Subject: Floor-mounted angiography C-arm system

Dear design office,

We lease equipped catheter laboratories to hospitals. We need a floor-mounted angiography C-arm system: X-ray stand, patient table, monitor suspension and radiation shield (0.5 mm lead equivalent). We plan 250 systems a year. Changing teams use them all day, bump them and wipe them with disinfectant. Spilt liquid must run off, and the stand must halt when it touches someone.

Patients weigh up to 200 kg. The table top must come down to 860 mm or lower, rise by at least 250 mm, and travel 1,100 mm lengthwise and 150 mm to each side. The beam must tilt 45° toward the head, 40° toward the feet and 110° to either side, with spin runs at 50°/s. The detector must move 250 mm along the beam. The stand must swing a quarter turn away from the table. Four screens must move 500 mm up and down by hand. Any stop button must halt every drive. Without power nothing may drop, and staff must still be able to draw the patient out. IEC 60601-1 applies.

Our rooms have concrete floors and ceilings at 2,870 mm, whose anchor channels may carry 300 kg in all. Our cabinets supply 48 V at 3 kW for the drives, 24 V, 230 V for the screens, and the tube's high voltage. Lines reach the stand from the ceiling and the table from the floor. We have standard suppliers for the X-ray tube (40 kg), collimator (14 kg), detector (20 kg, 360 mm square) and 19-inch monitors with VESA 100 mounts. Accessories clamp to 25 x 10 mm rails to EN ISO 19054.

Without those bought imaging parts, a system should cost us 60,000 euros at most. The maker is a sheet-metal and machining works. No single tool may cost more than 30,000 euros.

Kind regards,
Equipment purchasing

# The design

**What sets the sizes**

Two loads govern: an X-ray tube and a detector carried on a long arm, and a 200 kg patient lying far out from the table's pedestal. The isocentre, the point about which the beam turns, sits 1,060 mm above the floor. The C's back and belts reach 1,000 mm from it, so they pass 59 mm above the floor with the tube below. An isocentre at 1,000 mm would leave nothing.

**Bringing the C to the patient**

A column with one vertical axis is simpler, but its C can only swing in on one fixed arc round the column. I use two axes. A turntable carries an arm 480 mm long, and the column swivels on the arm's end, 1,380 mm from the isocentre. In the working place the column stands behind the turntable, so the isocentre is only about 900 mm from the turntable's centre.

With the swivel at 90° that distance grows to 1,461 mm. I estimate 175 kg for the C and all it carries. Taken at the isocentre, that gives 175 x 9.81 x 1.461 = 2,500 N m. With eight M16 anchors on a 560 mm circle, it pulls the most loaded one with 4 x 2,500 / (8 x 0.56) = 2.2 kN; column and carrier add to that.

Both joints are bought slewing rings with inner teeth. The gearmotors give 200 N m, which the rings raise to 1,100 N m at the turntable and 600 N m at the swivel. One pinion serves turntable, swivel, roll and the table's brake; that is a choice for the price. It slides onto a keyed shaft with retaining compound, so no pressing force goes through a gearbox's bearings.

**A C that slides through its carrier**

The C is a hollow aluminium extrusion, 126 x 150 mm, bent to a 996 mm outer radius. It weighs about 47 kg, with its centre of mass 0.69 m from the isocentre. The same section in steel would weigh 137 kg and overload the roll drive.

- **Guidance:** twelve grooved rollers run on hard wires in the C's flanks. The wires' beds are milled after bending, so bending errors don't reach the track.
- **Drive:** a rack along the C would need open, greased teeth above the patient. Two AT10 belts lie on the C's back instead, and each wraps a 30-tooth pulley in the carrier. The ratio is 2π x 996 / 300 = 20.9, so 95 N m becomes 1,980 N m at 19°/s.
- **Load:** the C's weight asks at most 320 N m. Tube and collimator add to it when the beam tilts toward the feet, by at most 54 x 9.81 x 0.785 x sin 45° = 290 N m. The rest is for stopping. There are two belts so that one failure doesn't release the C.

**Roll, with the harness on its axis**

With inner teeth the roll pinion would take the middle of the bearing and push the cables off the axis. This ring therefore has outer teeth, and the harness passes through its centre. It is held at points 780 mm apart, so 130° of roll twists it by 167°/m; the lines are rated for 180°/m.

At about 37° cranial, the worst tilt, the C, tube and collimator ask about 520 N m, with the detector's end not counted against them. The motor gives 135 x 5 = 675 N m, and 3,000 rpm through 300:1 gives 60°/s. At the rated 650 N m the teeth carry 650 / 0.15 / cos 20° = 4.6 kN, so a bridge with a needle bearing supports the shaft's free end beyond the pinion.

**Detector travel and touch**

A ball screw of 5 mm lead moves the detector slide on two profile rails. The motor's 3,300 rpm, reduced 3:1 by a belt, gives 92 mm/s. Even a 50 kg slide would turn the screw with only 0.4 N m, so a 1.3 N m brake on the screw itself holds it if the belt breaks.

Detector and collimator covers float on springs with 14 mm of travel. Switches behind the face and all four sides trip after 1.5 mm and halt every axis. Four more stand under the detector's back; without them nothing would halt when the lift raises the detector against someone.

**A patient far from the mast**

The top runs out 635 mm toward the head. The patient's 2,000 N then acts 1,410 mm from the middle of the slides' overlap, or 1,410 N m on each of two telescopic ball slides rated at 9,000 N m. With 100 mm more travel the overlap would only have room for ball cages 360 mm long, rated at 6,000 N m, and four times the patient and the top would put about 6,900 N m on each. The shorter run makes room for cages of 460 mm. With the same balls, their static moment grows with the square of their length: 6,000 x (460 / 360)² = 9,800 N m. Ordinary rails on blocks 380 mm apart would have to be 1,100 + 380 + 84 = 1,564 mm long for the required travel, which puts more metal under the patient. The telescopic members are 1,240 and 1,095 mm long.

At the mast the patient's load is 1,419 mm from the lifting actuator, which carries the weight. Eight guide blocks in two rows 86 mm apart take 2,000 x 1.419 / 0.086 / 4 = 8.3 kN sideways each from the patient alone, against 52 kN. Milled grooves take that force, so the screws don't have to.

An 8 kN self-locking screw actuator lifts the table. A folded lid covers the slides' motors, laps over the frame's walls and sheds liquid outside. It leaves 2.5 mm beside the moving tray, too little for a finger, and 25 mm under it.

**Screens and shield**

The ceiling rails are aluminium extrusions of about 25 kg each. They are 1,930 mm long and end just beyond the trolley's stops. Run on beside the cable track to 4,450 mm, they would weigh 58 kg each and bring the ceiling's load to about 345 kg, over its limit. Short rails in steel, at 73 kg each, would break it too. A trolley carries a 1,140 mm parallel boom, held by two 5,000 N gas springs. At constant spring force they balance 732 N at the boom's end when it is low and 773 N when it is high, and friction washers are meant to hold the difference. But gas springs push harder when compressed, here by about 50 mm with the boom low, so the friction needed has to be worked out from the supplier's force curve before release. The lead acrylic pane hangs from a bought spring arm.

**Making 250 sets**

- **Covers:** the column's shells are 955 mm high. Injection tools of that size break the tool limit, so large covers are vacuum formed from ABS with 4 mm walls and draft. Only small housings are moulded, and the three control modules share one tool.
- **Castings:** the offset arm is sand-cast ductile iron and the carrier sand-cast aluminium. Both have 1.5° draft and raised seats for milling.
- **Weldments:** column, pedestal and lift bracket are laser-cut steel. The ring seats of column and pedestal are milled after welding, because a preloaded ring needs a flat seat.

**Cables and stopping**

The stand's nine lines run unbroken from the cabinets through a ceiling hose. A second hose loops from the carrier to the detector end, and the tube's lines continue inside the hollow C. The table's supply rises on its swivel axis.

All stop buttons lie in one two-channel chain that cuts every amplifier, and the brakes close without current. A battery outside that chain lets the table's knob free both slides and the swivel.

**Assembly and service**

The stand goes up in this order: floor plate, ring, arm, column, carrier. The C is then fed between its rollers, and guards close the tracks. Tube, collimator, lift, belts and detector follow. The table is built from its foot plate upward. The far covers of carrier and lift have open notches, so they come off with the harness in place.

**Check against the brief**

- **Patient 200 kg:** met at the slides by the sum, and to be proof-tested. The carbon top and the table's four M12 floor anchors still have to be worked out for the same overhang. The top's own 110 kg or so add about 250 N m to the patient's 1,410 N m on each slide. At four times both, each sees 4 x (1,410 + 250) = 6,640 of 9,000 N m.
- **Table:** met. Lowest 775 mm, lift 325 mm, travel 1,150 mm lengthwise and 175 mm to each side.
- **Beam angles:** met, with 55°, 45° and 130°. The full tilt needs the table at 950 mm and the shield parked.
- **Spin:** met by gearing, at 60°/s. The touch guards can't stop the C from that speed, so a slow run first proves the path free. Someone could still step in after it, so the controller runs the spin only while the operator, standing clear of the C, holds down the exposure hand switch.
- **Detector travel:** met, 300 mm.
- **Swinging away:** met, 100°.
- **Screens:** travel met, 1,140 x (sin 45° - sin 8°) = 647 mm. That they stay at every height isn't shown until the boom's friction is worked out.
- **Halting on touch:** missed for the arm, column, carrier, C, tube housing and detector lift, which have no switches. Their covers need pressure-sensitive pads in the guards' loop; for the C, which has to pass through the carrier, and where covers pass each other too closely for a pad, the amplifiers must halt every axis when motor current rises unexpectedly. Pad thickness and current threshold have to be worked out from the stopping distances and tested. At the detector's face, back and sides and at the collimator it is to be tested: I estimate 11.5 mm of stopping distance from 25°/s of roll, with 12.5 mm available.
- **Stop buttons and power loss:** met by the circuit and the brakes. In roll they hold 195 x 5 = 975 N m against about 520, and along the C 145 x 20.9 = 3,030 N m against 610 at most. The unbalanced C stays braked, so the patient is moved and not the C. The battery can hold the table's brakes open for an estimated 20 minutes.
- **3 kW supply:** met by a limit in the controller. The motors total 3,410 W at their shafts, about 4.3 kW from the supply at 80% efficiency if everything moved at once. So the controller limits simultaneous moves to 62 A, which is 62 x 48 = 2,976 W.
- **Ceiling:** the height of 2,870 mm is met; the load isn't shown yet. Rails (50 kg), trolley (34 kg), monitors (26 kg), boom, frames, cable track and shield (together about 155 kg), and hoses with their leads (about 15 kg) add up to about 280 kg against 300 kg, too close for estimated masses. The parts must be weighed, and boom and frames made lighter if the total comes out over.
- **Shield, VESA 100 and accessory rails:** met, with a pane of 0.5 mm lead equivalent, monitor plates drilled 100 x 100 mm and rails of 25 x 10 mm.
- **Liquid and IEC 60601-1:** to be tested.
- **All-day use, bumps and disinfectant:** not shown. Alcohol can crack ABS and acrylic, so the agents allowed must be settled by trials on covers and pane; bumps and the moving cables' life need tests too.
- **60,000 euros and the tool limit:** not costed; quotes for parts and tools have to come first. Formed covers, the shared pinion, the shared module tool, plate weldments and bought drives serve them.

The pads and the current threshold are not in the model that follows; both must be settled before its release.

design.py (build123d, millimetres) builds the pieces and their assembly, and ends with product, the parts list, where each made piece names the folder of its shop programs. Its other words: bodies: what moves as one, the first standing still; joins: how the copies of a body hold; joints: a tree, each at 0 in the pose drawn; stops: copies that meet at the end of a range; loops: pins that close a linkage; couples: gears, screws, belts and cables; springs: their two ends; cables: drawn only; order: each copy with the way it comes from, and how far; show: about six seconds of the product at work; stands: false if it is held, hung or bolted down; mounted: what a wall, door or bench holds; carries: the load of its use; yearly: how many are made in a year; spec: the ratings, loads, sizes and flows of such a product; drives: what moves each axis; tools: tool points with their payload; tolerances: datums, sizes and fits that matter, by piece. Part 1 of 7:

FILE: design.py
"""Floor-mounted angiography C-arm system: stand, patient table, monitor suspension and radiation shield."""
import math
from collections import defaultdict
from contextlib import contextmanager, nullcontext
from functools import cache

from build123d import *


# ---------------------------------------------------------------- main sizes
ISOCENTRE, FOCUS = 1060, 750              # above the floor; from the isocentre
ARM_LENGTH, REACH = 480, 1380             # turntable to column; column to isocentre
TURNTABLE_ANGLE, SWIVEL_ANGLE, CRANIAL_ANGLE = -8, -8, 45
TABLE_AT, TABLE_ANGLE, TABLE_CROSS = (2295, -410), -25, -100
CEILING = 2870
WALL, SEAM = 4, 0.5                       # formed covers: wall, and half the gap between two shells
CLEARANCE = {3: 3.4, 4: 4.5, 5: 5.5, 6: 6.6, 8: 9, 10: 11, 12: 13.5, 16: 17.5}
PITCH = {3: 0.5, 4: 0.7, 5: 0.8, 6: 1, 8: 1.25, 10: 1.5, 12: 1.75, 16: 2}

WHITE, GREY, DARK = "#dcdcd0 paint", "#a9aeb0 paint", "#232323 paint"
COVER, BLACK, BLUE = "#dcdcd0 plastic", "black plastic", "#7f9cbd plastic"
STEEL, ALLOY, STAINLESS = "mild steel S235", "aluminium 5052-H32", "stainless steel 304"

UP, DOWN, FORE, AFT, FAR, NEAR = (0, 0, 1), (0, 0, -1), (1, 0, 0), (-1, 0, 0), (0, 1, 0), (0, -1, 0)
ADD, CUT = Mode.ADD, Mode.SUBTRACT
BOTH = (1, -1)


# ---------------------------------------------------------------- features
def polar(r, angle):
    return r * math.cos(math.radians(angle)), r * math.sin(math.radians(angle))


def bolt_circle(d, count, start=0, about=(0, 0)):
    return [(about[0] + x, about[1] + y) for x, y in (polar(d / 2, start + 360 * k / count) for k in range(count))]


def corners(dx, dy, about=(0, 0)):
    return [(about[0] + i * dx / 2, about[1] + j * dy / 2) for i in BOTH for j in BOTH]


def level(points, z):
    return [(x, y, z) for x, y in points]


def turned(point, angle):
    return polar(math.hypot(*point[:2]), math.degrees(math.atan2(point[1], point[0])) + angle)


def via(point):
    """In an outline: the next side is an arc through this point."""
    return {"via": point}


def outline(*points):
    """A face through (x, y) or (x, y, corner radius) points."""
    knots = [(p, points[(k + 1) % len(points)]) for k, p in enumerate(points) if not isinstance(p, dict)]
    edges = [Edge.make_three_point_arc(a[:2], arc["via"], b[:2]) if isinstance(arc, dict) else Edge.make_line(a[:2], b[:2])
             for (a, arc), (b, _) in zip(knots, knots[1:] + knots[:1])]
    face = Face(Wire(edges))
    for x, y, radius in (p for p, _ in knots if len(p) == 3):
        face = face.fillet_2d(radius, [face.vertices().sort_by_distance((x, y, 0))[0]])
    return face if face.normal_at().Z > 0 else Face(Wire([e.reversed() for e in face.outer_wire().order_edges()[::-1]]))


def oblong(x0, x1, y0, y1, r=0):
    return outline(*[(*p, r) if r else p for p in ((x0, y0), (x1, y0), (x1, y1), (x0, y1))])


def disc(d, at=(0, 0)):
    return Face(Wire.make_circle(d / 2, Plane((*at, 0))))


def stadium(x0, x1, r):
    return outline((x0, -r), (x1, -r), via((x1 + r, 0)), (x1, r), (x0, r), via((x0 - r, 0)))


def sector(r0, r1, a0, a1):
    mid = (a0 + a1) / 2
    return outline(polar(r0, a0), polar(r1, a0), via(polar(r1, mid)), polar(r1, a1), polar(r0, a1), via(polar(r0, mid)))


def inset(face, by):
    return Face(face.outer_wire().offset_2d(-by, kind=Kind.INTERSECTION))


def prism(face, a, b, along="z", mode=ADD, taper=0):
    """Extrudes a face from a to b. Along y it lies in (x, z), along x in (y, z)."""
    plane, way = {"z": (Plane.XY.offset(a), UP), "y": (Plane.XZ.offset(-a), FAR), "x": (Plane.YZ.offset(a), FORE)}[along]
    face, way = plane.location * face, Vector(way) * math.copysign(1, b - a)
    extrude(face if face.normal_at().dot(way) > 0 else -face, abs(b - a), taper=taper, mode=mode)


def block(x0, x1, y0, y1, z0, z1, r=0, mode=ADD):
    prism(oblong(min(x0, x1), max(x0, x1), min(y0, y1), max(y0, y1), r), z0, z1, mode=mode)


def rod(d, points, way, length, mode=ADD):
    with Locations(*[Plane(p, z_dir=way) for p in points]):
        Cylinder(d / 2, length, align=(Align.CENTER, Align.CENTER, Align.MIN), mode=mode)


def drill(d, points, way, depth):
    rod(d, points, way, depth, CUT)


def countersink(size, points, way, depth, threaded=False):
    """Holes for ISO 10642 screws."""
    drill(size if threaded else CLEARANCE[size], points, way, depth)
    with Locations(*[Plane(p, z_dir=way) for p in points]):
        Cone(1.12 * size, 0.12 * size, size, align=(Align.CENTER, Align.CENTER, Align.MIN), mode=CUT)


def spun(*points, mode=ADD):
    """Revolves an outline of (r, z) about z."""
    revolve(Plane.XZ.location * outline(*points), Axis.Z, mode=mode)


def hexagon(across, z0, z1, mode=ADD):
    prism(outline(*bolt_circle(across / math.cos(math.pi / 6), 6)), z0, z1, mode=mode)


def folded(points, t, r):
    """The section of a sheet t thick whose one face runs through the points, with the metal on its left and inside radius r."""
    ways = [(Vector(b) - Vector(a)).normalized() for a, b in zip(points, points[1:])]
    lefts = [Vector(-w.Y, w.X) for w in ways]
    first, second = [points[0]], [tuple(Vector(points[0]) + lefts[0] * t)[:2]]
    for p, w0, w1, n0, n1 in zip(points[1:], ways, ways[1:], lefts, lefts[1:]):
        left_turn = w0.cross(w1).Z > 0
        first.append((*p, r + t * left_turn))
        second.append((*tuple(Vector(p) + (n0 + n1) * (t / (1 + n0.dot(n1))))[:2], r + t * (not left_turn)))
    return outline(*first, points[-1], tuple(Vector(points[-1]) + lefts[-1] * t)[:2], *second[::-1])


def gear_outline(module, teeth, tip, root, backlash):
    """Involute teeth of 20 degrees, the first on +x."""
    pitch = module * teeth / 2
    base, involute = pitch * math.cos(math.radians(20)), lambda a: math.tan(a) - a
    half = lambda r: math.degrees((math.pi * module / 2 - backlash) / (2 * pitch) + involute(math.radians(20)) - involute(math.acos(min(base / r, 1))))
    start, points = max(base, root), []
    for k in range(teeth):
        flank = lambda r, side: polar(r, 360 * k / teeth + side * half(r))
        rising = [flank(root, -1)] * (root < base) + [flank(start, -1), via(flank((start + tip) / 2, -1)), flank(tip, -1)]
        falling = [flank(tip, 1), via(flank((start + tip) / 2, 1)), flank(start, 1)] + [flank(root, 1)] * (root < base)
        points += rising + [via(polar(tip, 360 * k / teeth))] + falling
    return outline(*points)


def wrapped(wheels, extra):
    """The outline of a belt round wheels (x, y, r), listed anticlockwise; one with a negative r runs on the belt's back."""
    normals = [math.degrees(math.atan2(b[1] - a[1], b[0] - a[0]) + math.asin((a[2] - b[2]) / math.dist(a[:2], b[:2]))) - 90 for a, b in zip(wheels, wheels[1:] + wheels[:1])]
    points = []
    for (x, y, r), come, go in zip(wheels, normals[-1:] + normals, normals):
        on = lambda angle: (x + polar(r + extra, angle)[0], y + polar(r + extra, angle)[1])
        points += [on(come), via(on(come + (go - come) % math.copysign(360, r) / 2)), on(go)]
    return outline(*points)


def pillow(face, top, edge, less, draft=3, bevel=0, facets=(), foot=0):
    """The body of a formed cover, less thinner all round: the face at z = foot, drafted up to top, with a bevel, facets (point, normal) and rounded edges."""
    below = 20
    with BuildPart() as p:
        prism(inset(face, edge - below * math.tan(math.radians(draft))), foot - below, top - edge - bevel, taper=draft)
        if bevel:
            extrude(p.faces().sort_by(Axis.Z)[-1], bevel, taper=45)
        for point, normal in facets:
            split(bisect_by=Plane(point, z_dir=normal).offset(-edge), keep=Keep.BOTTOM)
        offset(amount=edge - less, kind=Kind.ARC)
    return p.part


def routed(face):
    """With the router bit's radius in its corners."""
    return face.fillet_2d(10.5, face.vertices())


def shell(form, rim, trims=()):
    """The skin of a form above z = rim. Each trim (face, z) is routed from the rim up to z."""
    add(form(0))
    add(form(WALL), mode=CUT)
    split(bisect_by=Plane.XY.offset(rim), keep=Keep.TOP)
    for face, z in trims:
        prism(face, rim - 1, z, mode=CUT)


def tapped(d, points, way, depth, pitch=None, male=False):
    """Threads of a bought part."""
    return [{"male": male, "d": d, "pitch": pitch or PITCH[d], "from": list(p), "to": list(Vector(p) + Vector(way) * depth)} for p in points]


# ---------------------------------------------------------------- the list of pieces
PIECES, MAKERS = {}, {}


def made(name, material, finish, **words):
    def enter(function):
        PIECES[name] = {"folder": name.lower().replace(" ", "_").replace("-", "_"), "material": material, "finish": finish, **words}
        MAKERS[name] = cache(function)
        return MAKERS[name]
    return enter


def bought(name, sold_as, finish=None, grams=None, **words):
    def enter(function):
        PIECES[name] = {"bought": sold_as, **({"finish": finish} if finish else {}), **({"grams": grams} if grams else {}), **words}
        MAKERS[name] = cache(function)
        return MAKERS[name]
    return enter


# ---------------------------------------------------------------- standard parts
SCREWS = {"Cap screw": "ISO4762", "Button screw": "ISO7380", "Flat screw": "ISO10642", "Set screw": "ISO4026", "Tapping screw": "TAPPING"}
CAP_HEAD = {3: 5.5, 4: 7, 5: 8.5, 6: 10, 8: 13, 10: 16, 12: 18, 16: 24}


@cache
def make_screw(kind, d, length):
    r = d / 2
    cap = CAP_HEAD.get(d, 1.9 * d) / 2
    head, top = {"Cap screw": ([(r, 0), (cap, 0), (cap, 0.9 * d), (cap - 0.1 * d, d)], d),
                 "Button screw": ([(r, 0), (min(0.95 * d, 0.875 * d + 0.375), 0), via((0.7 * d, 0.38 * d)), (0.38 * d, 0.55 * d)], 0.55 * d),
                 "Flat screw": ([(r, -0.62 * d), (1.12 * d, 0)], 0),
                 "Tapping screw": ([(r, 0), (cap, 0), (cap, 0.5 * d), (0.6 * d, 0.8 * d)], 0.8 * d),
                 "Set screw": ([(r, 0)], 0)}[kind]
    with BuildPart() as p:
        spun((0, -length), (r - 0.6, -length), (r, 0.6 - length), *head, (0, top))
        hexagon(d * (0.8 if kind == "Cap screw" else 0.55), top, top - 0.4 * d, CUT)
    return p.part


@cache
def make_spacer(length):
    with BuildPart() as p:
        hexagon(10, 0, length)
        rod(5, [(0, 0, 0)], DOWN, 6)
        drill(5, [(0, 0, length)], DOWN, 11)
    return p.part


FINE_PITCH = 1  # of the M12 threads of sensors and controls


@bought("Nut M12", f"ISO4035 M12x{FINE_PITCH}")
def make_nut():
    with BuildPart() as p:
        hexagon(18, 0, 6)
        drill(12, [(0, 0, 0)], UP, 6)
    return p.part


def lock_nut(d, across, body, height):
    with BuildPart() as p:
        hexagon(across, 0, body)
        spun((0, body), (0.47 * across, body), (0.4 * across, height), (0, height))
        drill(d, [(0, 0, 0)], UP, height)
    return p.part


make_lock_nut_16 = bought("Lock nut M16", "ISO7040 M16")(lambda: lock_nut(16, 24, 14.8, 19.6))
make_lock_nut_20 = bought("Lock nut M20", "ISO10511 M20x1.5")(lambda: lock_nut(20, 30, 18, 24))


def flat_ring(bore, d, t):
    with BuildPart() as p:
        spun((bore / 2, 0), (d / 2, 0), (d / 2, t), (bore / 2, t))
    return p.part


SHIM_T, WASHER_T = 1, 1
SHIM = "shim ring DIN 988 %d x %d, 0.2 to 2 thick, chosen to set the side play"
make_guide_shim = bought("Guide shim", SHIM % (16, 22), "steel", 1)(lambda: flat_ring(16.1, 22, SHIM_T))
make_roller_shim = bought("Roller shim", SHIM % (20, 28), "steel", 2)(lambda: flat_ring(20.1, 28, SHIM_T))
make_washer = bought("Washer M5", "ISO7089 M5")(lambda: flat_ring(5.3, 10, WASHER_T))
EARTH_LUG = 8


@bought("Earth stud", "weld stud M6 x 16 with ring lugs, toothed washers and nut", "steel", 10, material=STEEL)
def make_earth_stud():
    with BuildPart() as p:
        spun((0, 0), (5, 0), (5, 1), (6, 1), (6, 11), (3, 11), (3, 16), (0, 16))
    return p.part


@bought("Insert", "INSERT M5x8")
def make_insert():
    with BuildPart() as p:
        spun((2.5, -8), (3, -8), (3, 0), (2.5, 0))
    return p.part


@bought("Floor anchor", "heavy-duty concrete anchor M16 with cap head", "zinc steel")
def make_floor_anchor():  # drawn down to the floor
    with BuildPart() as p:
        spun((0, 0), (8, 0), (8, FLOOR_T), (14, FLOOR_T), (14, FLOOR_T + 3), (12, FLOOR_T + 3), (12, FLOOR_T + 16), (0, FLOOR_T + 16))
        hexagon(14, FLOOR_T + 16, FLOOR_T + 8, CUT)
    return p.part


@bought("Table anchor", "heavy-duty concrete anchor M12 with countersunk head", "zinc steel")
def make_table_anchor():  # drawn down to the floor
    with BuildPart() as p:
        spun((0, 0), (6, 0), (6, FOOT_PLATE_T - 7.44), (13.44, FOOT_PLATE_T), (0, FOOT_PLATE_T))
        hexagon(8, FOOT_PLATE_T, FOOT_PLATE_T - 5, CUT)
    return p.part


BUFFER_D, BUFFER_H = 25, 32


@bought("Buffer", "stop pin 25 x 32 with steel core and foot, rubber sleeve and stud M8 x 8", "black rubber", 70, threads=tapped(8, [(0, 0, 0)], DOWN, 8, male=True))
def make_buffer():
    with BuildPart() as p:
        spun((0, -8), (4, -8), (4, 0), (BUFFER_D / 2, 0), (BUFFER_D / 2, BUFFER_H, 2), (0, BUFFER_H))
    return p.part


def barrel_sensor():
    with BuildPart() as p:
        spun((0, 0), (6, 0), (6, 35), (4.5, 35), (4.5, 42), (0, 42))
    return p.part


SENSOR_THREAD, TOOTH_GAP = tapped(12, [(0, 0, 0)], UP, 35, FINE_PITCH, True), 1
make_sensor = bought("Position sensor", "inductive position sensor M12 x 1, 4 mm range, 24 V, with plug", "stainless steel", 30, threads=SENSOR_THREAD)(barrel_sensor)
make_tooth_sensor = bought("Tooth sensor", "Hall gear-tooth sensor M12 x 1 for module 1 to 4, two channels in quadrature, 24 V, with plug", "stainless steel", 30, threads=SENSOR_THREAD)(barrel_sensor)


def dowel(d, length):
    r, lead = d / 2, d / 5
    with BuildPart() as p:
        spun((0, 0), (r - lead / 4, 0), (r, lead), (r, length - lead), (r - lead / 4, length), (0, length))
    return p.part


def cable_sleeve(d, length):
    """Lines a plate's hole, with rounded mouths."""
    r = d / 2
    with BuildPart() as p:
        spun((r - 3, -length, 2), (r - 0.5, -length), (r + 0.02, 1 - length), (r + 0.02, 0), (r + 3, 0), (r + 3, 2), (r - 3, 2, 3))
    return p.part


HUB_HOLE_D, HUB_SLEEVE, ROLL_SLEEVE, CABLE_HOLE_D, INLET_HOLE_D = 80, 58, 54, 60, 36  # the hub's sleeve reaches past the pinion; the roll joint's two all but meet
SLEEVE = "flanged cable sleeve %d x %d"
make_hub_sleeve = bought("Hub sleeve", SLEEVE % (HUB_HOLE_D, HUB_SLEEVE), BLACK, 50, material="PA6")(lambda: cable_sleeve(HUB_HOLE_D, HUB_SLEEVE))
make_roll_sleeve = bought("Roll sleeve", SLEEVE % (HUB_HOLE_D, ROLL_SLEEVE), BLACK, 47, material="PA6")(lambda: cable_sleeve(HUB_HOLE_D, ROLL_SLEEVE))
make_cheek_sleeve = bought("Cheek sleeve", SLEEVE % (CABLE_HOLE_D, 18), BLACK, 12, material="PA6")(lambda: cable_sleeve(CABLE_HOLE_D, 18))
make_inlet_sleeve = bought("Inlet sleeve", SLEEVE % (INLET_HOLE_D, 24), BLACK, 9, material="PA6")(lambda: cable_sleeve(INLET_HOLE_D, 24))
make_track_sleeve = bought("Track sleeve", SLEEVE % (INLET_HOLE_D, 6), BLACK, 4, material="PA6")(lambda: cable_sleeve(INLET_HOLE_D, 6))

# The detector's guard, its housing and the collimator's cover each float on four springs. Switches in series stand under the faces and the detector's back, and behind all four sides of each:
# a touch from any side trips after 1.5 mm, at 50 N or less, and 12.5 mm of travel are left. With 20 ms of delay the drives' peak torque stops the unbalanced C
# in 11.5 mm from 25 deg/s of roll, and in 5.5 from 18 of orbit. 60 deg/s is only for spin runs, along a path that a slow test run has just found free.
GUARD_GAP, GUARD_TRAVEL, SWITCH_BODY, SWITCH_WELL = 22, 14, 18, 18


@bought("Guard spring", f"rubber-booted spring mount 15 x {GUARD_GAP}, stud and thread M4, 6 N/mm and {GUARD_TRAVEL} mm of travel along and across", "black rubber", 9,
        threads=tapped(4, [(0, 0, 0)], DOWN, 10, male=True) + tapped(4, [(0, 0, GUARD_GAP)], DOWN, 5))
def make_guard_spring():
    with BuildPart() as p:
        spun((0, -10), (2, -10), (2, 0), (7.5, 0), (7.5, 1.5), via((5, GUARD_GAP / 2)), (7.5, GUARD_GAP - 1.5), (7.5, GUARD_GAP), (0, GUARD_GAP))
        drill(4, [(0, 0, GUARD_GAP)], DOWN, 5)
    return p.part


@bought("Guard switch", "ball plunger switch M8, break contact 24 V, opens after 1 mm, 15 mm of travel", "stainless steel", 10, threads=tapped(8, [(0, 0, 0)], DOWN, SWITCH_BODY, male=True))
def make_guard_switch():
    with BuildPart() as p:
        spun((0, -SWITCH_BODY), (4, -SWITCH_BODY), (4, 0), (2, 0), (2, GUARD_GAP - 0.5, 1.5), (0, GUARD_GAP - 0.5))
        hexagon(12, 0, 5)
    return p.part


def side_switches(half, z):
    """Seat and way of a switch behind each side of a cover whose inside is at half (x, y) there."""
    return [((i * (half[0] - GUARD_GAP), j * (half[1] - GUARD_GAP), z), (i, j, 0)) for i, j in ((1, 0), (0, 1), (-1, 0), (0, -1))]


def inside_cover(half, rise, draft):
    return half - WALL - rise * math.tan(math.radians(draft))


def guard_threads(springs, switches, z, way, sides):
    return tapped(4, level(springs, z), way, 12) + tapped(8, level(switches, z), way, SWITCH_BODY + 2) + [t for at, out in sides for t in tapped(8, [at], -Vector(out), SWITCH_BODY + 2)]


def switch_seats(sides):
    """A boss or a well, as the unit's side lies."""
    for at, out in sides:
        rod(SWITCH_WELL, [at], -Vector(out), SWITCH_BODY + 4)
        drill(SWITCH_WELL, [at], out, GUARD_GAP)


def thread_holes(threads):
    for t in threads:
        drill(t["d"], [t["from"]], Vector(t["to"]) - Vector(t["from"]), math.dist(t["from"], t["to"]))


# Four-point slewing rings with inner teeth
RING_H, RING_STEP, MODULE, PINION_TEETH = 45, 5, 3, 20
BIG_RING = dict(outer=480, outer_circle=452, race=410, inner_circle=372, teeth=110)
SMALL_RING = dict(outer=300, outer_circle=276, race=246, inner_circle=216, teeth=60)
RING_GRIP, RING_BACKLASH = 29, 0.04


def inner_screws(ring):
    return bolt_circle(ring["inner_circle"], 12, 15)


def outer_screws(ring):
    return bolt_circle(ring["outer_circle"], 8, 22.5)


# Two dowels locate a ring: they are pressed into its seat, and one of the ring's two holes is a slot.
RING_DOWEL_D, RING_DOWEL_L, RING_DOWEL_SEAT = 8, 20, 7.99
make_ring_dowel = bought("Ring dowel", f"ISO2338 {RING_DOWEL_D}x{RING_DOWEL_L}")(lambda: dowel(RING_DOWEL_D, RING_DOWEL_L))


def ring_dowels(circle, about=(0, 0)):
    return bolt_circle(circle, 2, 90, about)


def dowel_holes(circle, z0, z1):
    hole, slot = ring_dowels(circle)
    prism(disc(RING_DOWEL_D + 0.04, hole), z0, z1, mode=CUT)
    prism(Pos(*slot) * Rot(0, 0, 90) * stadium(-0.5, 0.5, RING_DOWEL_D / 2 + 0.02), z0, z1, mode=CUT)


def pinion_offset(ring):
    return MODULE * (ring["teeth"] - PINION_TEETH) / 2


def inner_ring(ring, toothed=True):
    race, pitch, top = ring["race"] / 2 - 1, MODULE * ring["teeth"] / 2, RING_H - RING_STEP
    bore, relief = pitch - 0.85 * MODULE, pitch + 1.5 * MODULE
    with BuildPart() as p:
        spun((relief, 0), (race, 0), (race, 15.5), (race + 7, 22.5), (race, 29.5), (race, top), (bore, top), (bore, 10), (relief, 10))
        if toothed:
            prism(gear_outline(MODULE, ring["teeth"], pitch + 1.25 * MODULE, bore - 0.5, -RING_BACKLASH), 0, RING_H, mode=CUT)
            dowel_holes(ring["inner_circle"], 0, 12)
        drill(CLEARANCE[10], level(inner_screws(ring), 0), UP, top)
        drill(17.5, level(inner_screws(ring), RING_GRIP), UP, top)
    return p.part


def outer_ring(ring):
    race, out = ring["race"] / 2, ring["outer"] / 2
    with BuildPart() as p:
        spun((race, RING_STEP), (out, RING_STEP), (out, RING_H - 0.5), (out - 0.5, RING_H), (race, RING_H), (race, 28.56), (race + 6.06, 22.5), (race, 16.44))
        thread_holes(ring_threads(ring))
        if ring is BIG_RING:
            dowel_holes(ring["outer_circle"], RING_H - 12, RING_H)
    return p.part


def ring_threads(ring):
    return tapped(10, level(outer_screws(ring), RING_H), DOWN, RING_H - RING_STEP)


BIG_RING_NAME = "four-point slewing ring bearing 480 x 45, inner teeth m3 z110, preloaded, sealed"
SMALL_RING_NAME = "four-point slewing ring bearing 300 x 45, inner teeth m3 z60, preloaded, sealed"


@bought("Floor ring inner", BIG_RING_NAME, "steel", 13000)
def make_floor_ring_inner():
    return inner_ring(BIG_RING)


@bought("Floor ring outer", BIG_RING_NAME, "steel", 15000, threads=ring_threads(BIG_RING))
def make_floor_ring_outer():
    return outer_ring(BIG_RING)


@bought("Slewing ring inner", SMALL_RING_NAME, "steel", 6200)
def make_slewing_ring_inner():
    return inner_ring(SMALL_RING)


@bought("Slewing ring outer", SMALL_RING_NAME, "steel", 7000, threads=ring_threads(SMALL_RING))
def make_slewing_ring_outer():
    return outer_ring(SMALL_RING)


# The roll bearing has its teeth outside, which leaves its middle to the harness
ROLL_RING = dict(bore=160, inner_circle=184, race=228, outer_circle=262, teeth=100, height=35, grip=19)
ROLL_RING_NAME = "crossed roller slewing ring bearing 160 x 306 x 35, induction-hardened outer teeth m3 z100, static moment 19 kN m, preloaded, sealed"
ROLL_OFFSET, ROLL_OUTER_SCREWS = MODULE * (ROLL_RING["teeth"] + PINION_TEETH) / 2, bolt_circle(ROLL_RING["outer_circle"], 12, 15)
ROLL_INNER_SCREWS = [polar(ROLL_RING["inner_circle"] / 2, end + a) for end in (0, 180) for a in (-45, -15, 15, 45)]
ROLL_RING_THREADS = tapped(10, level(ROLL_INNER_SCREWS, 0), UP, ROLL_RING["height"] - RING_STEP)


@bought("Roll ring inner", ROLL_RING_NAME, "steel", 4900, threads=ROLL_RING_THREADS)
def make_roll_ring_inner():
    bore, race, top, mid = ROLL_RING["bore"] / 2, ROLL_RING["race"] / 2 - 1, ROLL_RING["height"] - RING_STEP, ROLL_RING["height"] / 2
    with BuildPart() as p:
        spun((bore, 0), (race - 0.5, 0), (race, 0.5), (race, mid - 7), (race + 7, mid), (race, mid + 7), (race, top), (bore, top))
        thread_holes(ROLL_RING_THREADS)
    return p.part


@bought("Roll ring outer", ROLL_RING_NAME, "steel", 6500)
def make_roll_ring_outer():
    race, pitch, top, mid = ROLL_RING["race"] / 2, MODULE * ROLL_RING["teeth"] / 2, ROLL_RING["height"], ROLL_RING["height"] / 2
    with BuildPart() as p:
        prism(Rot(0, 0, 180 / ROLL_RING["teeth"]) * gear_outline(MODULE, ROLL_RING["teeth"], pitch + MODULE, pitch - 1.25 * MODULE, RING_BACKLASH), RING_STEP, top)
        spun((0, 0), (race, 0), (race, mid - 6.06), (race + 6.06, mid), (race, mid + 6.06), (race, top), (0, top), mode=CUT)
        drill(CLEARANCE[10], level(ROLL_OUTER_SCREWS, 0), UP, top)
        drill(17.5, level(ROLL_OUTER_SCREWS, 0), UP, top - ROLL_RING["grip"])
        dowel_holes(ROLL_RING["outer_circle"], top - 12, top)
    return p.part


# End stops of the swivel: the lug of a disc under the inner ring meets padded dogs on the outer ring. Half angles for lug and dog, the whole angle for the pad.
STOP_DISC_T, STOP_LUG, STOP_LUG_R, STOP_DOG, STOP_PAD, DOG_RADII = 5, 10, 140, 29, 3, (124, 154)
DOG_T, DOG_SCREWS = RING_STEP + STOP_DISC_T, [outer_screws(SMALL_RING)[k] for k in (0, -1)]


@made("Stop disc", "structural steel S355", "zinc steel")
def make_stop_disc():
    with BuildPart() as p:
        prism(disc(SMALL_RING["race"] - 2), 0, STOP_DISC_T)
        prism(sector(100, STOP_LUG_R, -STOP_LUG, STOP_LUG), 0, STOP_DISC_T)
        prism(disc(184), 0, STOP_DISC_T, mode=CUT)
        drill(CLEARANCE[10], level(inner_screws(SMALL_RING), 0), UP, STOP_DISC_T)
        drill(CLEARANCE[8], level(ring_dowels(SMALL_RING["inner_circle"]), 0), UP, STOP_DISC_T)
    return p.part


@made("Stop dog", "structural steel S355", "zinc steel")
def make_stop_dog():
    with BuildPart() as p:
        prism(sector(*DOG_RADII, -STOP_DOG, STOP_DOG), 0, DOG_T)
        countersink(10, level(DOG_SCREWS, 0), UP, DOG_T)
    return p.part


@made("Stop pad", "rubber NBR", "black rubber")
def make_stop_pad():
    with BuildPart() as p:
        prism(sector(*DOG_RADII, -STOP_PAD / 2, STOP_PAD / 2), 0, DOG_T)
    return p.part


# Flange gearmotors
FLANGE, FLANGE_T, PILOT, SHAFT_D, KEY_W, KEY_TOP = 112, 12, 80, 32, 10, 19
SEAT_T, PINION_TOP, PINION_W = 20, -24, 32


def flange_screws(about=(0, 0)):
    return corners(90, 90, about)


def gear_case(top):
    block(-FLANGE / 2, FLANGE / 2, -FLANGE / 2, FLANGE / 2, 0, FLANGE_T, 8)
    spun((0, -4), (PILOT / 2 - 0.5, -4), (PILOT / 2 - 0.02, -3.5), (PILOT / 2 - 0.02, 0), (50, 0), (50, top, 6), (0, top))
    spun((0, -4), (20.03, -4), (20.03, 20), (23.1, 20), (23.1, 30), (20.03, 30), (20.03, 56), (0, 56), mode=CUT)
    drill(CLEARANCE[8], level(flange_screws(), 0), UP, FLANGE_T)


def servo_motor(along, start, centre, size=80):
    """Adapter, motor with its brake, and encoder cap."""
    section = lambda s, r: oblong(centre[0] - s / 2, centre[0] + s / 2, centre[1] - s / 2, centre[1] + s / 2, r)
    way = math.copysign(1, start)
    prism(disc(size - 6, centre), start - way * 20, start + way * 20, along)
    prism(section(size, 14), start + way * 20, start + way * 140, along)
    prism(disc(size - 12, centre), start + way * 140, start + way * 165, along)


JOURNAL_D, NEEDLE_D, NEEDLE_W = 20, 26, 12
# A pinion slides onto its keyed shaft (H7/f7), which spares the gearbox's bearings. A disc and a screw in the shaft's tapped centre draw it against the shoulder.
SHAFT_PLAY, KEY_L, CENTRE_SCREW = 0.04, 28, 8
PINION_DISC_D, PINION_DISC_T, DISC_SPIGOT_D, DISC_SPIGOT_L, DISC_CHAMFER = 40, 3, SHAFT_D - 0.3, 2, 0.5
PINION_FOOT = PINION_TOP - PINION_W
TAPPED_END = PINION_FOOT + DISC_SPIGOT_L + 0.5
CENTRE_THREAD = tapped(CENTRE_SCREW, [(0, 0, TAPPED_END)], UP, 19)


def output_shaft(journal=0):
    with BuildPart() as p:
        end, r = PINION_FOOT if journal else TAPPED_END, (SHAFT_D - SHAFT_PLAY) / 2
        if journal:
            spun((0, end - journal), (JOURNAL_D / 2 - 1, end - journal), (JOURNAL_D / 2, end - journal + 1), (JOURNAL_D / 2, end), (0, end))
        spun((0, end), (r - 0.5, end), (r, end + 1), (r, PINION_TOP), (20, PINION_TOP), (20, 20.05), (23, 20.05), (23, 29.95), (20, 29.95), (20, 55), (0, 55))
        block(10, KEY_TOP, -KEY_W / 2 + 0.02, KEY_W / 2 - 0.02, end + 1, end + 1 + KEY_L)
        if not journal:
            thread_holes(CENTRE_THREAD)
    return p.part


INLINE_PLUG, TURNTABLE_PLUG, BRAKE_PLUG, ENCODER_PLUG = (-54, 0, 235), (170, 54, 62), (25, 0, 102), (10, 24, 102)


def inline_gearmotor():
    with BuildPart() as p:
        gear_case(110)
        servo_motor("z", 110, (0, 0))
        rod(22, [INLINE_PLUG], FORE, 24)
    return p.part


TURNTABLE_MOTOR = "bevel servo gearmotor 48 V 400 W, 3000 rpm, 200:1, 200 N m at the shaft, spring brake 300 N m at the shaft, absolute encoder"
SWIVEL_MOTOR = "planetary servo gearmotor 48 V 400 W, 3000 rpm, 200:1, 200 N m at the shaft, spring brake 300 N m at the shaft, absolute encoder"
ROLL_MOTOR = "planetary servo gearmotor 48 V 750 W, 3000 rpm, 60:1, 135 N m at the shaft, taper roller output bearings for 9 kN radial, hardened outer journal, spring brake 195 N m at the shaft, absolute encoder"
TABLE_BRAKE = "planetary brake unit 10:1, spring-applied, 24 V 20 W, 300 N m at the shaft, with absolute CANopen encoder"


@bought("Turntable gearmotor", TURNTABLE_MOTOR, DARK, 9500)
def make_turntable_gearmotor():
    with BuildPart() as p:
        gear_case(110)
        servo_motor("x", 50, (0, 62))
        rod(22, [TURNTABLE_PLUG], NEAR, 24)
    return p.part


make_swivel_gearmotor = bought("Swivel gearmotor", SWIVEL_MOTOR, DARK, 9000)(inline_gearmotor)
make_roll_gearmotor = bought("Roll gearmotor", ROLL_MOTOR, DARK, 10000)(inline_gearmotor)
make_turntable_shaft = bought("Turntable shaft", TURNTABLE_MOTOR, "steel", 600, threads=CENTRE_THREAD)(output_shaft)
make_swivel_shaft = bought("Swivel shaft", SWIVEL_MOTOR, "steel", 600, threads=CENTRE_THREAD)(output_shaft)
make_roll_shaft = bought("Roll shaft", ROLL_MOTOR, "steel", 640)(lambda: output_shaft(NEEDLE_W + 2))
make_brake_shaft = bought("Table brake shaft", TABLE_BRAKE, "steel", 600, threads=CENTRE_THREAD)(output_shaft)


@bought("Table brake", TABLE_BRAKE, DARK, 5000)
def make_table_brake():
    with BuildPart() as p:
        gear_case(90)
        rod(18, [BRAKE_PLUG, ENCODER_PLUG], DOWN, 12)
    return p.part


PINION_BACKLASH, KEYWAY_W = 0.06, KEY_W + 0.08  # the keyway is D10, so that the pinion slides over the key


@made("Pinion", "case-hardening steel 16MnCr5", "steel")
def make_pinion():
    pitch = MODULE * PINION_TEETH / 2
    with BuildPart() as p:
        prism(gear_outline(MODULE, PINION_TEETH, pitch + MODULE, pitch - 1.25 * MODULE, PINION_BACKLASH), 0, PINION_W)
        r = SHAFT_D / 2
        spun((0, 0), (r + 0.6, 0), (r, 0.6), (r, PINION_W - 0.6), (r + 0.6, PINION_W), (0, PINION_W), mode=CUT)
        block(0, KEY_TOP + 0.3, -KEYWAY_W / 2, KEYWAY_W / 2, 0, PINION_W, mode=CUT)
    return p.part


@made("Pinion disc", "free-cutting steel 11SMnPb30", "zinc steel")
def make_pinion_disc():  # z = 0 bears on the pinion, and the spigot centres it in the bore
    rim, spigot = PINION_DISC_D / 2, DISC_SPIGOT_D / 2
    with BuildPart() as p:
        spun((0, -PINION_DISC_T), (rim, -PINION_DISC_T), (rim, 0), (spigot, 0), (spigot, DISC_SPIGOT_L - DISC_CHAMFER), (spigot - DISC_CHAMFER, DISC_SPIGOT_L), (0, DISC_SPIGOT_L))
        countersink(CENTRE_SCREW, [(0, 0, -PINION_DISC_T)], UP, PINION_DISC_T + DISC_SPIGOT_L)
    return p.part


# Profile rails
RAIL_PITCH = 60
RAIL_25 = dict(width=23, depth=22, height=36, block=(84, 70, 30), holes=(45, 57), screw=6, grip=12, rail_grip=13)
RAIL_15 = dict(width=15, depth=15, height=24, block=(55, 47, 20), holes=(30, 38), screw=4, grip=8, rail_grip=10)


def rail_holes(first, count):
    return [first + RAIL_PITCH * k for k in range(count)]


def rail_section(size, play=0.0):
    w, foot = size["width"] / 2 + play, size["height"]
    head = foot - size["depth"] - play
    flank = [(w, head), (w, head + 3 + 2 * play), (w - 2, head + 5 + 2 * play), (w - 2, head + 7), (w, head + 9), (w, foot)]
    return outline(*flank, *[(-y, z) for y, z in flank[::-1]])


def profile_rail(size, length, holes):
    with BuildPart() as p:
        prism(rail_section(size), -length / 2, length / 2, "x")
        drill(CLEARANCE[size["screw"]], [(x, 0, 0) for x in holes], UP, size["height"])
        drill(CAP_HEAD[size["screw"]] + 1, [(x, 0, 0) for x in holes], UP, size["height"] - size["rail_grip"])
    return p.part


def guide_block(size, threads=()):
    length, width, height = size["block"]
    with BuildPart() as p:
        block(-length / 2, length / 2, -width / 2, width / 2, 0, height, 2)
        prism(rail_section(size, 0.03), -length, length, "x", CUT)
        thread_holes(threads)
        if not threads:
            drill(CLEARANCE[size["screw"]], level(corners(*size["holes"]), 0), UP, height)
            drill(CAP_HEAD[size["screw"]] + 0.6, level(corners(*size["holes"]), size["grip"]), UP, height)
    return p.part


MAST_BLOCK_THREADS = tapped(8, level(corners(*RAIL_25["holes"]), 0), UP, 14)


@bought("Mast block", "profile rail guide block size 25, flanged, tapped M8, static rating 52 kN", "steel", 600, threads=MAST_BLOCK_THREADS)
def make_mast_block():
    return guide_block(RAIL_25, MAST_BLOCK_THREADS)


@bought("Guide block 25", "profile rail guide block size 25, flanged", "steel", 600)
def make_guide_block_25():
    return guide_block(RAIL_25)


@bought("Guide block 15", "profile rail guide block size 15, flanged, compact", "steel", 190)
def make_guide_block_15():
    return guide_block(RAIL_15)


AMPLIFIER_SCREWS = [(-68, 0), (68, 0)]
AMPLIFIER_PLUGS = dict(motor=(-35, 50, 18), bus=(35, 50, 18))


@bought("Servo amplifier", "servo amplifier 48 V 20 A, 50 A peak, CANopen, safe torque off, brake output, two encoder inputs", "#3a4048 paint", 550)
def make_amplifier():
    with BuildPart() as p:
        block(-75, 75, -40, 40, 0, 4, 4)
        block(-60, 60, -40, 40, 4, 32)
        for x, y, z in AMPLIFIER_PLUGS.values():
            block(x - 16, x + 16, 40, y, z - 8, z + 8)
        drill(CLEARANCE[5], level(AMPLIFIER_SCREWS, 0), UP, 4)
    return p.part


BOARD, BOARD_T, BOARD_LIFT = (120, 90), 1.6, 10
BOARD_SCREWS = corners(108, 78)
BOARD_PLUGS = {"link": (-34, 34), "stop": (-2, 34), "brake": (24, 34), "encoder": (40, 34), "chain": (44, 14), "hand switch": (46, 1),
               **{f"sensor {k + 1}": (-40 + 16 * k, -34) for k in range(6)}}
DISTRIBUTOR_SCREWS, DISTRIBUTOR_PORTS = [(-72, 0), (72, 0)], [(x, y, 40) for y in (-25, 25) for x in (-45, -15, 15, 45)]


@bought("Distributor", "distribution box 48 V 100 A and 24 V 10 A, fused ports with CAN and safety lines", "#5a6068 plastic", 600)
def make_distributor():
    with BuildPart() as p:
        block(-80, 80, -45, 45, 0, 4, 4)
        block(-64, 64, -45, 45, 4, 32, 4)
        rod(18, DISTRIBUTOR_PORTS, DOWN, 8)
        rod(18, [(x, y * 2, 18) for x, y, _ in DISTRIBUTOR_PORTS[:4]], FAR, 8)
        rod(18, [(x, y * 2, 18) for x, y, _ in DISTRIBUTOR_PORTS[4:]], NEAR, 8)
        drill(CLEARANCE[5], level(DISTRIBUTOR_SCREWS, 0), UP, 4)
    return p.part


@made("Interface board", "FR4", "green")
def make_interface_board():
    with BuildPart() as p:
        block(-BOARD[0] / 2, BOARD[0] / 2, -BOARD[1] / 2, BOARD[1] / 2, 0, BOARD_T)
        drill(3.2, level(BOARD_SCREWS, 0), UP, BOARD_T)
    return p.part


def board_spacer(name, length):
    depth = length - 3

    @bought(name, f"hex spacer M3 x {length}, male and female", "brass", 2, threads=tapped(3, [(0, 0, 0)], DOWN, 6, male=True) + tapped(3, [(0, 0, length)], DOWN, depth))
    def make_board_spacer():
        with BuildPart() as p:
            hexagon(5.5, 0, length)
            rod(3, [(0, 0, 0)], DOWN, 6)
            drill(3, [(0, 0, length)], DOWN, depth)
        return p.part
    return name, length


BOARD_SPACER, SHORT_SPACER = board_spacer("Board spacer", BOARD_LIFT), board_spacer("Short spacer", 8)


# Fittings for corrugated hose: z = 0 is the wall, and an elbow opens toward +x.
HOSE_D, SMALL_HOSE_D, FITTING_M, SMALL_FITTING_M = 72, 40, 63, 32
FITTING_NAME = "conduit %s NW%d, M%d x 1.5"


def mouth(hose, neck=0):
    """Where the hose leaves an elbow."""
    bend = 0.65 * hose
    return bend + 0.5 * hose, 0, 8 + neck + bend


def hose_fitting(hose, thread, neck=0, straight=False):
    out, bore, bend = hose / 2 + 5, thread / 2 - 5, 0.65 * hose
    with BuildPart() as p:
        spun((bore, -18), (thread / 2, -18), (thread / 2, 0), (out + 8, 0), (out + 8, 5), (out, 7.9), (out, 8 + neck), (bore, 8 + neck))
        if not straight:
            ring = Face(Wire.make_circle(out, Plane.XY.offset(8 + neck)), [Wire.make_circle(bore, Plane.XY.offset(8 + neck))])
            revolve(ring, Axis((bend, 0, 8 + neck), FAR), 90)
            rod(2 * out, [(bend, 0, 8 + neck + bend)], FORE, hose / 2)
            drill(2 * bore, [(bend, 0, 8 + neck + bend)], FORE, hose / 2)
    return p.part


def fitting_thread(thread):
    return tapped(thread, [(0, 0, 0)], DOWN, 18, 1.5, True)


SOCKET_NECK, CLIP_Z, CLIP_SCREW = 50, 26, 36


@bought("Hose elbow", FITTING_NAME % ("swivel elbow", 70, 63), COVER, 260, material="PA6", threads=fitting_thread(FITTING_M))
def make_hose_elbow():
    return hose_fitting(HOSE_D, FITTING_M)


CEILING_SCREWS, INLET_H = bolt_circle(160, 4, 45), 20


@bought("Hose flange", "conduit ceiling flange NW70, M63 x 1.5", COVER, 400, material="PA6", threads=tapped(FITTING_M, [(0, 0, 0)], UP, INLET_H, 1.5))
def make_hose_flange():
    with BuildPart() as p:
        spun((FITTING_M / 2, 0), (100, 0), (100, 10, 4), (HOSE_D / 2 + 28, 10, 6), (HOSE_D / 2 + 14, 70, 4), (29, 70), (29, INLET_H), (FITTING_M / 2, INLET_H))
        drill(CLEARANCE[12], level(CEILING_SCREWS, 0), UP, 10)
    return p.part


# The harness is not broken at the ceiling. Each line is gripped in a hole of its own, and runs on to its own plug in the cabinets: IEC 60526 plugs at the generator,
# self-sealing couplings at the cooler, a 125 A plug for the 48 V. Diameter and lane in the hose
HARNESS = {"power": (20, -16, 0), "anode": (14, 6, 10), "cathode": (14, 6, -10), "flow": (10, -6, 21), "return": (10, -6, -21),
           "anode drive": (7, 18, -16), "earth": (5, 18, 16), "collimator": (6, 21, 6), "detector": (8, 21, -5)}

@bought("Supply gland", "split multi-cable inlet gland M63 x 1.5 with strain relief, for nine lines with their plugs fitted", BLACK, 70,
        threads=tapped(FITTING_M, [(0, 0, 1)], UP, INLET_H - 1, 1.5, True))
def make_supply_gland():
    with BuildPart() as p:
        rod(FITTING_M, [(0, 0, 1)], UP, INLET_H - 1)
        for d, u, v in HARNESS.values():
            drill(d, [(u, -v, 0)], UP, INLET_H)
    return p.part


FLOOR_INLET_T, FLOOR_INLET_SCREWS = 4, bolt_circle(116, 3)


@bought("Table inlet", "flanged supply connector 48 V 25 A and 24 V, with earth, and keyed plugs for CAN and safety lines", BLACK, 300)
def make_table_inlet():
    with BuildPart() as p:
        spun((0, -INLET_H), (48, -INLET_H), (49, 1 - INLET_H), (49, 0), (66, 0), (66, FLOOR_INLET_T), (0, FLOOR_INLET_T))
        countersink(4, level(FLOOR_INLET_SCREWS, FLOOR_INLET_T), DOWN, FLOOR_INLET_T)
    return p.part


BUSH_D = 14


def plug_in(d, rim, bore=0, depth=6):
    """A soft flanged plug or bush with a barbed ring, pushed into a hole at z = 0."""
    with BuildPart() as p:
        spun((bore / 2, -depth), (d / 2 - 0.5, -depth), (d / 2 + 0.5, -3.2), (d / 2, -3.2), (d / 2, 0), (rim / 2, 0), (rim / 2, 1), (rim / 2 - 1, 2), (bore / 2, 2))
    return p.part


make_cable_bush = bought("Cable bush", "barbed cable bush with cord grip, 14 mm hole", "black rubber", 1, material="TPE")(lambda: plug_in(BUSH_D, 19, 9))
make_tube_cap = bought("Tube cap", "barbed tube cap 56 x 6", COVER, 15, material="TPE")(lambda: plug_in(SMALL_TUBE - 2 * TUBE_WALL, ELBOW_HUB_D))


@bought("Hose clip", "conduit clip NW36", COVER, 20, material="PA6")
def make_hose_clip():
    """The hose runs along x."""
    with BuildPart() as p:
        prism(outline((-25, 0), (45, 0), (45, 4), (25, 4), (25, CLIP_Z), via((0, CLIP_Z + 25)), (-25, CLIP_Z)), -10, 10, "x")
        drill(SMALL_HOSE_D + 1, [(-10, 0, CLIP_Z)], FORE, 20)
        drill(CLEARANCE[5], [(0, CLIP_SCREW, 0)], UP, 4)
    return p.part


@bought("Hose socket", FITTING_NAME % ("socket", 70, 63), COVER, 180, material="PA6", threads=fitting_thread(FITTING_M))
def make_hose_socket():
    return hose_fitting(HOSE_D, FITTING_M, SOCKET_NECK, True)


LONG_NECK = 190


@bought("Long socket", FITTING_NAME % ("long socket with clamp collar", 70, 63), COVER, 420, material="PA6", threads=fitting_thread(FITTING_M))
def make_long_socket():
    with BuildPart() as p:
        add(hose_fitting(HOSE_D, FITTING_M, LONG_NECK, True))
        spun((HOSE_D / 2, LONG_NECK - 22), (HOSE_D / 2 + 13, LONG_NECK - 22, 2), (HOSE_D / 2 + 13, LONG_NECK + 8, 2), (HOSE_D / 2, LONG_NECK + 8))
    return p.part


@bought("Small elbow", FITTING_NAME % ("swivel elbow", 36, 32), COVER, 70, material="PA6", threads=fitting_thread(SMALL_FITTING_M))
def make_small_elbow():
    return hose_fitting(SMALL_HOSE_D, SMALL_FITTING_M)


GLAND_NECK = 14


@bought("Lead gland", "cable gland M32 x 1.5 with an insert for four leads", COVER, 40, material="PA6", threads=fitting_thread(SMALL_FITTING_M))
def make_lead_gland():
    return hose_fitting(26, SMALL_FITTING_M, GLAND_NECK, True)


def locknut(thread):
    with BuildPart() as p:
        hexagon(thread + 10, 0, 6)
        drill(thread, [(0, 0, 0)], UP, 6)
    return p.part


@bought("Hose locknut", "conduit locknut M63 x 1.5", COVER, 15, material="PA6", threads=tapped(FITTING_M, [(0, 0, 0)], UP, 6, 1.5))
def make_hose_locknut():
    return locknut(FITTING_M)


@bought("Small locknut", "conduit locknut M32 x 1.5", COVER, 5, material="PA6", threads=tapped(SMALL_FITTING_M, [(0, 0, 0)], UP, 6, 1.5))
def make_small_locknut():
    return locknut(SMALL_FITTING_M)


def panel_device(*profile):
    """A control for a 12 mm panel hole: its threaded bush below z = 0, and its profile (r, z) above."""
    with BuildPart() as p:
        spun((0, -17), (6, -17), (6, 0), *profile, (0, profile[-1][1]))
    return p.part


BUSH_THREAD = tapped(12, [(0, 0, 0)], DOWN, 17, FINE_PITCH, True)


# ================================================================ stand: base
FLOOR_D, FLOOR_T = 950, 12
ANCHORS = bolt_circle(560, 8, 22.5)  # the plate is levelled and grouted before they are drawn tight
TURNTABLE_RANGE, TURNTABLE_STOP_R, OVERTRAVEL = (-35, 100), 325, 3
TURNTABLE_STOPS = [polar(TURNTABLE_STOP_R, 180 + end - way * (OVERTRAVEL + math.degrees(BUFFER_D / TURNTABLE_STOP_R))) for end, way in zip(TURNTABLE_RANGE, BOTH)]
ARM_FOOT = FLOOR_T + RING_H
ARM_SEAT, ARM_DECK, ARM_TOP = ARM_FOOT + SEAT_T, 225, 275
ARM_HALF, ARM_WALL, PAD, ARM_BORE, CAST_DRAFT = 145, 14, 2, 150, 1.5
A1_PINION, A1_SENSOR = (-pinion_offset(BIG_RING), 0), (-144, -84)
TURNTABLE_SCREWS, TURNTABLE_SPACER = [polar(190, a) for a in (0, 90, 270)], 35
ARM_COVER_SCREWS, ARM_COVER_SPACER = [(-310, 60), (-310, -60)], 40
FOOT_SCREWS, FOOT_SPACER = [(x, ARM_FOOT + 10) for x in (-370, -470)], 20
ARM_COLUMN, ARM_CLAMP_HOLES = (-ARM_LENGTH, 0), corners(110, 140, (15, 0))
ARM_COVER_R, ARM_COVER_DRAFT, ARM_COVER_RIM, ARM_COVER_TOP = 170, 2.5, 121, ARM_DECK + PAD + ARM_COVER_SPACER + WALL
ARM_SEAM, CAP_ANGLES, CAP_SCREWS_Z, CAP_SPACER = -400, (145, 215), 180, 20
CAP_SEAT = WALL + 0.05 + CAP_SPACER + WASHER_T  # under the cap's skin


def cap_screw(angle, depth=0):
    """A point under the skin of the cap behind the column, and the way inward, square to the skin."""
    level_part, rise = polar(1, ARM_COVER_DRAFT)
    x, y = polar(ARM_COVER_R - (CAP_SCREWS_Z - ARM_COVER_RIM) * rise / level_part, angle)
    way = Vector(*polar(-level_part, angle), -rise)
    return [tuple(Vector(x - ARM_LENGTH, y, CAP_SCREWS_Z) + way * depth)], tuple(way)


@made("Floor plate", STEEL, GREY)
def make_floor_plate():
    with BuildPart() as p:
        prism(disc(FLOOR_D), 0, FLOOR_T)
        drill(10, level(inner_screws(BIG_RING), FLOOR_T), DOWN, FLOOR_T)
        drill(CLEARANCE[16], level(ANCHORS, FLOOR_T), DOWN, FLOOR_T)
        drill(RING_DOWEL_SEAT, level(ring_dowels(BIG_RING["inner_circle"]), FLOOR_T), DOWN, FLOOR_T)
        drill(8, level(TURNTABLE_STOPS, FLOOR_T), DOWN, FLOOR_T)
    return p.part


def arm_pads():
    """Raised seats of the arm: on its flange, inside it, and on its deck."""
    screws = outer_screws(BIG_RING)
    flange = [disc(24, s) for s in screws if abs(s[1]) > ARM_HALF or s[0] > 0] + [disc(24, s) for s in TURNTABLE_SCREWS]
    return flange, [oblong(-224, -74, -102, 102, 12)], [disc(24, s) for s in ARM_COVER_SCREWS]


def arm_window():
    return outline((-252, -124, 20), (0, -124), via((124, 0)), (0, 124), (-252, 124, 20))


def ring_seat(z):
    """The raised seat under the arm, down to z."""
    inner, outer, high = BIG_RING["race"] / 2, BIG_RING["outer"] / 2, ARM_FOOT + PAD
    draft = (high - z) * math.tan(math.radians(2 * CAST_DRAFT))
    spun((inner, high), (inner + draft, z), (outer - draft, z), (outer, high))


@cache
def arm_body():
    part = ARM_SEAT - PAD
    with BuildPart() as p:
        prism(stadium(-ARM_LENGTH, 0, ARM_HALF), part, ARM_DECK, taper=CAST_DRAFT)
        fillet(p.faces().sort_by(Axis.Z)[-1].edges(), 8)
        prism(disc(SMALL_RING["race"], ARM_COLUMN), ARM_DECK, ARM_TOP, taper=CAST_DRAFT)
        prism(stadium(-ARM_LENGTH, 0, ARM_HALF), part, ARM_FOOT + PAD, taper=CAST_DRAFT)
        prism(disc(BIG_RING["outer"] + 4), part, ARM_FOOT + PAD, taper=CAST_DRAFT)
        ring_seat(ARM_FOOT)
        for pad in arm_pads()[0]:
            prism(pad, part, ARM_SEAT)
        for pad in arm_pads()[2]:
            prism(pad, ARM_DECK, ARM_DECK + PAD)
    return p.part


@cache
def arm_room():
    with BuildPart() as p:
        prism(stadium(-ARM_LENGTH, 0, ARM_HALF - ARM_WALL), ARM_SEAT - PAD, ARM_DECK - ARM_WALL, taper=CAST_DRAFT)
        fillet(p.edges().filter_by(lambda e: e.bounding_box().size.Z < 1), 6)
        prism(arm_window(), ARM_DECK - 2 * ARM_WALL, ARM_DECK)
        prism(disc(ARM_BORE, ARM_COLUMN), ARM_FOOT, ARM_TOP)
        prism(arm_pads()[1][0], ARM_SEAT - PAD, ARM_SEAT, mode=CUT)
    return p.part


@made("Offset arm", "ductile iron", GREY)
def make_offset_arm():
    with BuildPart() as p:
        add(arm_body())
        add(arm_room(), mode=CUT)
        prism(disc(PILOT, A1_PINION), ARM_FOOT, ARM_SEAT, mode=CUT)
        drill(CLEARANCE[10], level(outer_screws(BIG_RING), ARM_SEAT), DOWN, SEAT_T)
        drill(8, level(flange_screws(A1_PINION), ARM_SEAT), DOWN, SEAT_T)
        drill(12, [(*A1_SENSOR, ARM_SEAT)], DOWN, SEAT_T)
        drill(CLEARANCE[6], level(ARM_CLAMP_HOLES, ARM_SEAT), DOWN, SEAT_T)
        drill(10, level(bolt_circle(SMALL_RING["inner_circle"], 12, 15, ARM_COLUMN), ARM_TOP), DOWN, 24)
        drill(RING_DOWEL_SEAT, level(ring_dowels(BIG_RING["outer_circle"]), ARM_SEAT), DOWN, SEAT_T)
        drill(RING_DOWEL_SEAT, level(ring_dowels(SMALL_RING["inner_circle"], ARM_COLUMN), ARM_TOP), DOWN, 14)
        drill(8, [(-TURNTABLE_STOP_R, 0, ARM_FOOT)], UP, PAD + 10)
        drill(5, level(TURNTABLE_SCREWS, ARM_SEAT), DOWN, 12)
        drill(5, level(ARM_COVER_SCREWS, ARM_DECK + PAD), DOWN, 11)
        for side in BOTH:
            drill(5, [(x, side * ARM_HALF, z) for x, z in FOOT_SCREWS], (0, -side, 0), 12)
        for angle in CAP_ANGLES:
            drill(5, *cap_screw(angle, CAP_SEAT - 1), 9)
    return p.part


TURNTABLE_R, TURNTABLE_RIM, TURNTABLE_TOP = 370, 22, ARM_SEAT + TURNTABLE_SPACER + WALL


@cache
def turntable_form(less):
    edge = 14
    with BuildPart() as p:
        spun((0, 0), (TURNTABLE_R - edge + 1, 0), (TURNTABLE_R - edge - 3, 68), (215, TURNTABLE_TOP - edge), (0, TURNTABLE_TOP - edge))
        offset(amount=edge - less, kind=Kind.ARC)
    return p.part


def turntable_trims():
    return [(stadium(-ARM_LENGTH, 0, ARM_HALF + 4), TURNTABLE_TOP + 1)]


@made("Turntable cover", "ABS", "#c4c7c2 plastic")
def make_turntable_cover():
    with BuildPart() as p:
        shell(turntable_form, TURNTABLE_RIM, turntable_trims())
        drill(CLEARANCE[5], level(TURNTABLE_SCREWS, TURNTABLE_TOP), DOWN, WALL)
    return p.part


@cache
def arm_cover_form(less):
    return pillow(stadium(-ARM_LENGTH, 0, ARM_COVER_R), ARM_COVER_TOP, 16, less, ARM_COVER_DRAFT, facets=[((-285, 0, ARM_COVER_TOP), (0.065, 0, 1))], foot=ARM_COVER_RIM)


def arm_cover_trims():
    return [(disc(SMALL_RING["race"] + 6, ARM_COLUMN), ARM_COVER_TOP + 1)]


@made("Arm cover", "ABS", COVER)
def make_arm_cover():
    """Slides off forward from under the column."""
    with BuildPart() as p:
        shell(arm_cover_form, ARM_COVER_RIM, arm_cover_trims())
        split(bisect_by=Plane.YZ.offset(ARM_SEAM + SEAM), keep=Keep.TOP)
        drill(CLEARANCE[5], level(ARM_COVER_SCREWS, ARM_COVER_TOP), DOWN, WALL)
    return p.part


def arm_cap_trims():
    return [(stadium(-ARM_LENGTH, ARM_SEAM, SMALL_RING["race"] / 2 + 3), ARM_COVER_TOP + 1)]


@made("Arm cap", "ABS", COVER)
def make_arm_cap():
    """Closes the arm cover behind the column, and slides off backward."""
    with BuildPart() as p:
        shell(arm_cover_form, ARM_COVER_RIM, arm_cap_trims())
        split(bisect_by=Plane.YZ.offset(ARM_SEAM - SEAM), keep=Keep.BOTTOM)
        for angle in CAP_ANGLES:
            drill(CLEARANCE[5], *cap_screw(angle, -1), WALL + 2)
    return p.part


FOOT_R, FOOT_T, FOOT_END = ARM_HALF + FOOT_SPACER, 1.5, -342


@made("Foot cover", "steel DC01", "#c9cbc2 paint")
def make_foot_cover():
    r0, r1, x = FOOT_R, FOOT_R + FOOT_T, -ARM_LENGTH
    with BuildPart() as p:
        prism(outline((FOOT_END, r1), (x, r1), via((x - r1, 0)), (x, -r1), (FOOT_END, -r1), (FOOT_END, -r0), (x, -r0), via((x - r0, 0)), (x, r0), (FOOT_END, r0)), FLOOR_T + 4, ARM_COVER_RIM - 2)
        drill(CLEARANCE[5], [(x, -r1, z) for x, z in FOOT_SCREWS], FAR, 2 * r1)
    return p.part


# ================================================================ stand: column
SOLE = ARM_TOP + STOP_DISC_T + RING_H
SOLE_TOP, FRAME_TOP = SOLE + SEAT_T, 1200
FRONT_X, SIDE_IN, SIDE_T, BACK_X, TOP_T = 90, 83, 12, -170, 8
SIDE_OUT = SIDE_IN + SIDE_T
SMALL_OFFSET = pinion_offset(SMALL_RING)
CABLE_HOLE, RING_SENSOR = (42, 0), (62, -65)  # opposite the pinion
SHELL_SCREWS, SHELL_SPACER = [(x, z) for x in (-70, 50) for z in (435, 1180)], 90
COLUMN_AMPLIFIERS, COLUMN_BOARD = [(-10, 640), (-10, 900), (-10, 1020)], (-20, 1020)  # the board takes the far side's top place
SIDE_WINDOWS = [(-90, 60, 710, 830), (-90, 60, 1088, 1160)]
BACK_PLATE, COLUMN_DISTRIBUTOR, INLET_PLATE, COLUMN_HOSE, COLUMN_STOP = (690, 815), 730, 100, 1152, (-10, 0)
INLET_SCREWS = corners(SIDE_IN + SIDE_OUT, 60, (0, COLUMN_HOSE))
COLUMN_BOTTOM, COLUMN_TOP, COLUMN_FRONT, COLUMN_EARTH = 281, 1236, 174, (-110, 28)


SEAT_SUNK, SEAT_RADII = 2, (SMALL_RING["race"] / 2 - 2, SMALL_RING["outer"] / 2 + 0.03)
SWIVEL_SEAT = dict(radii=SEAT_RADII, screws=outer_screws(SMALL_RING), pilot=(-SMALL_OFFSET, 0))
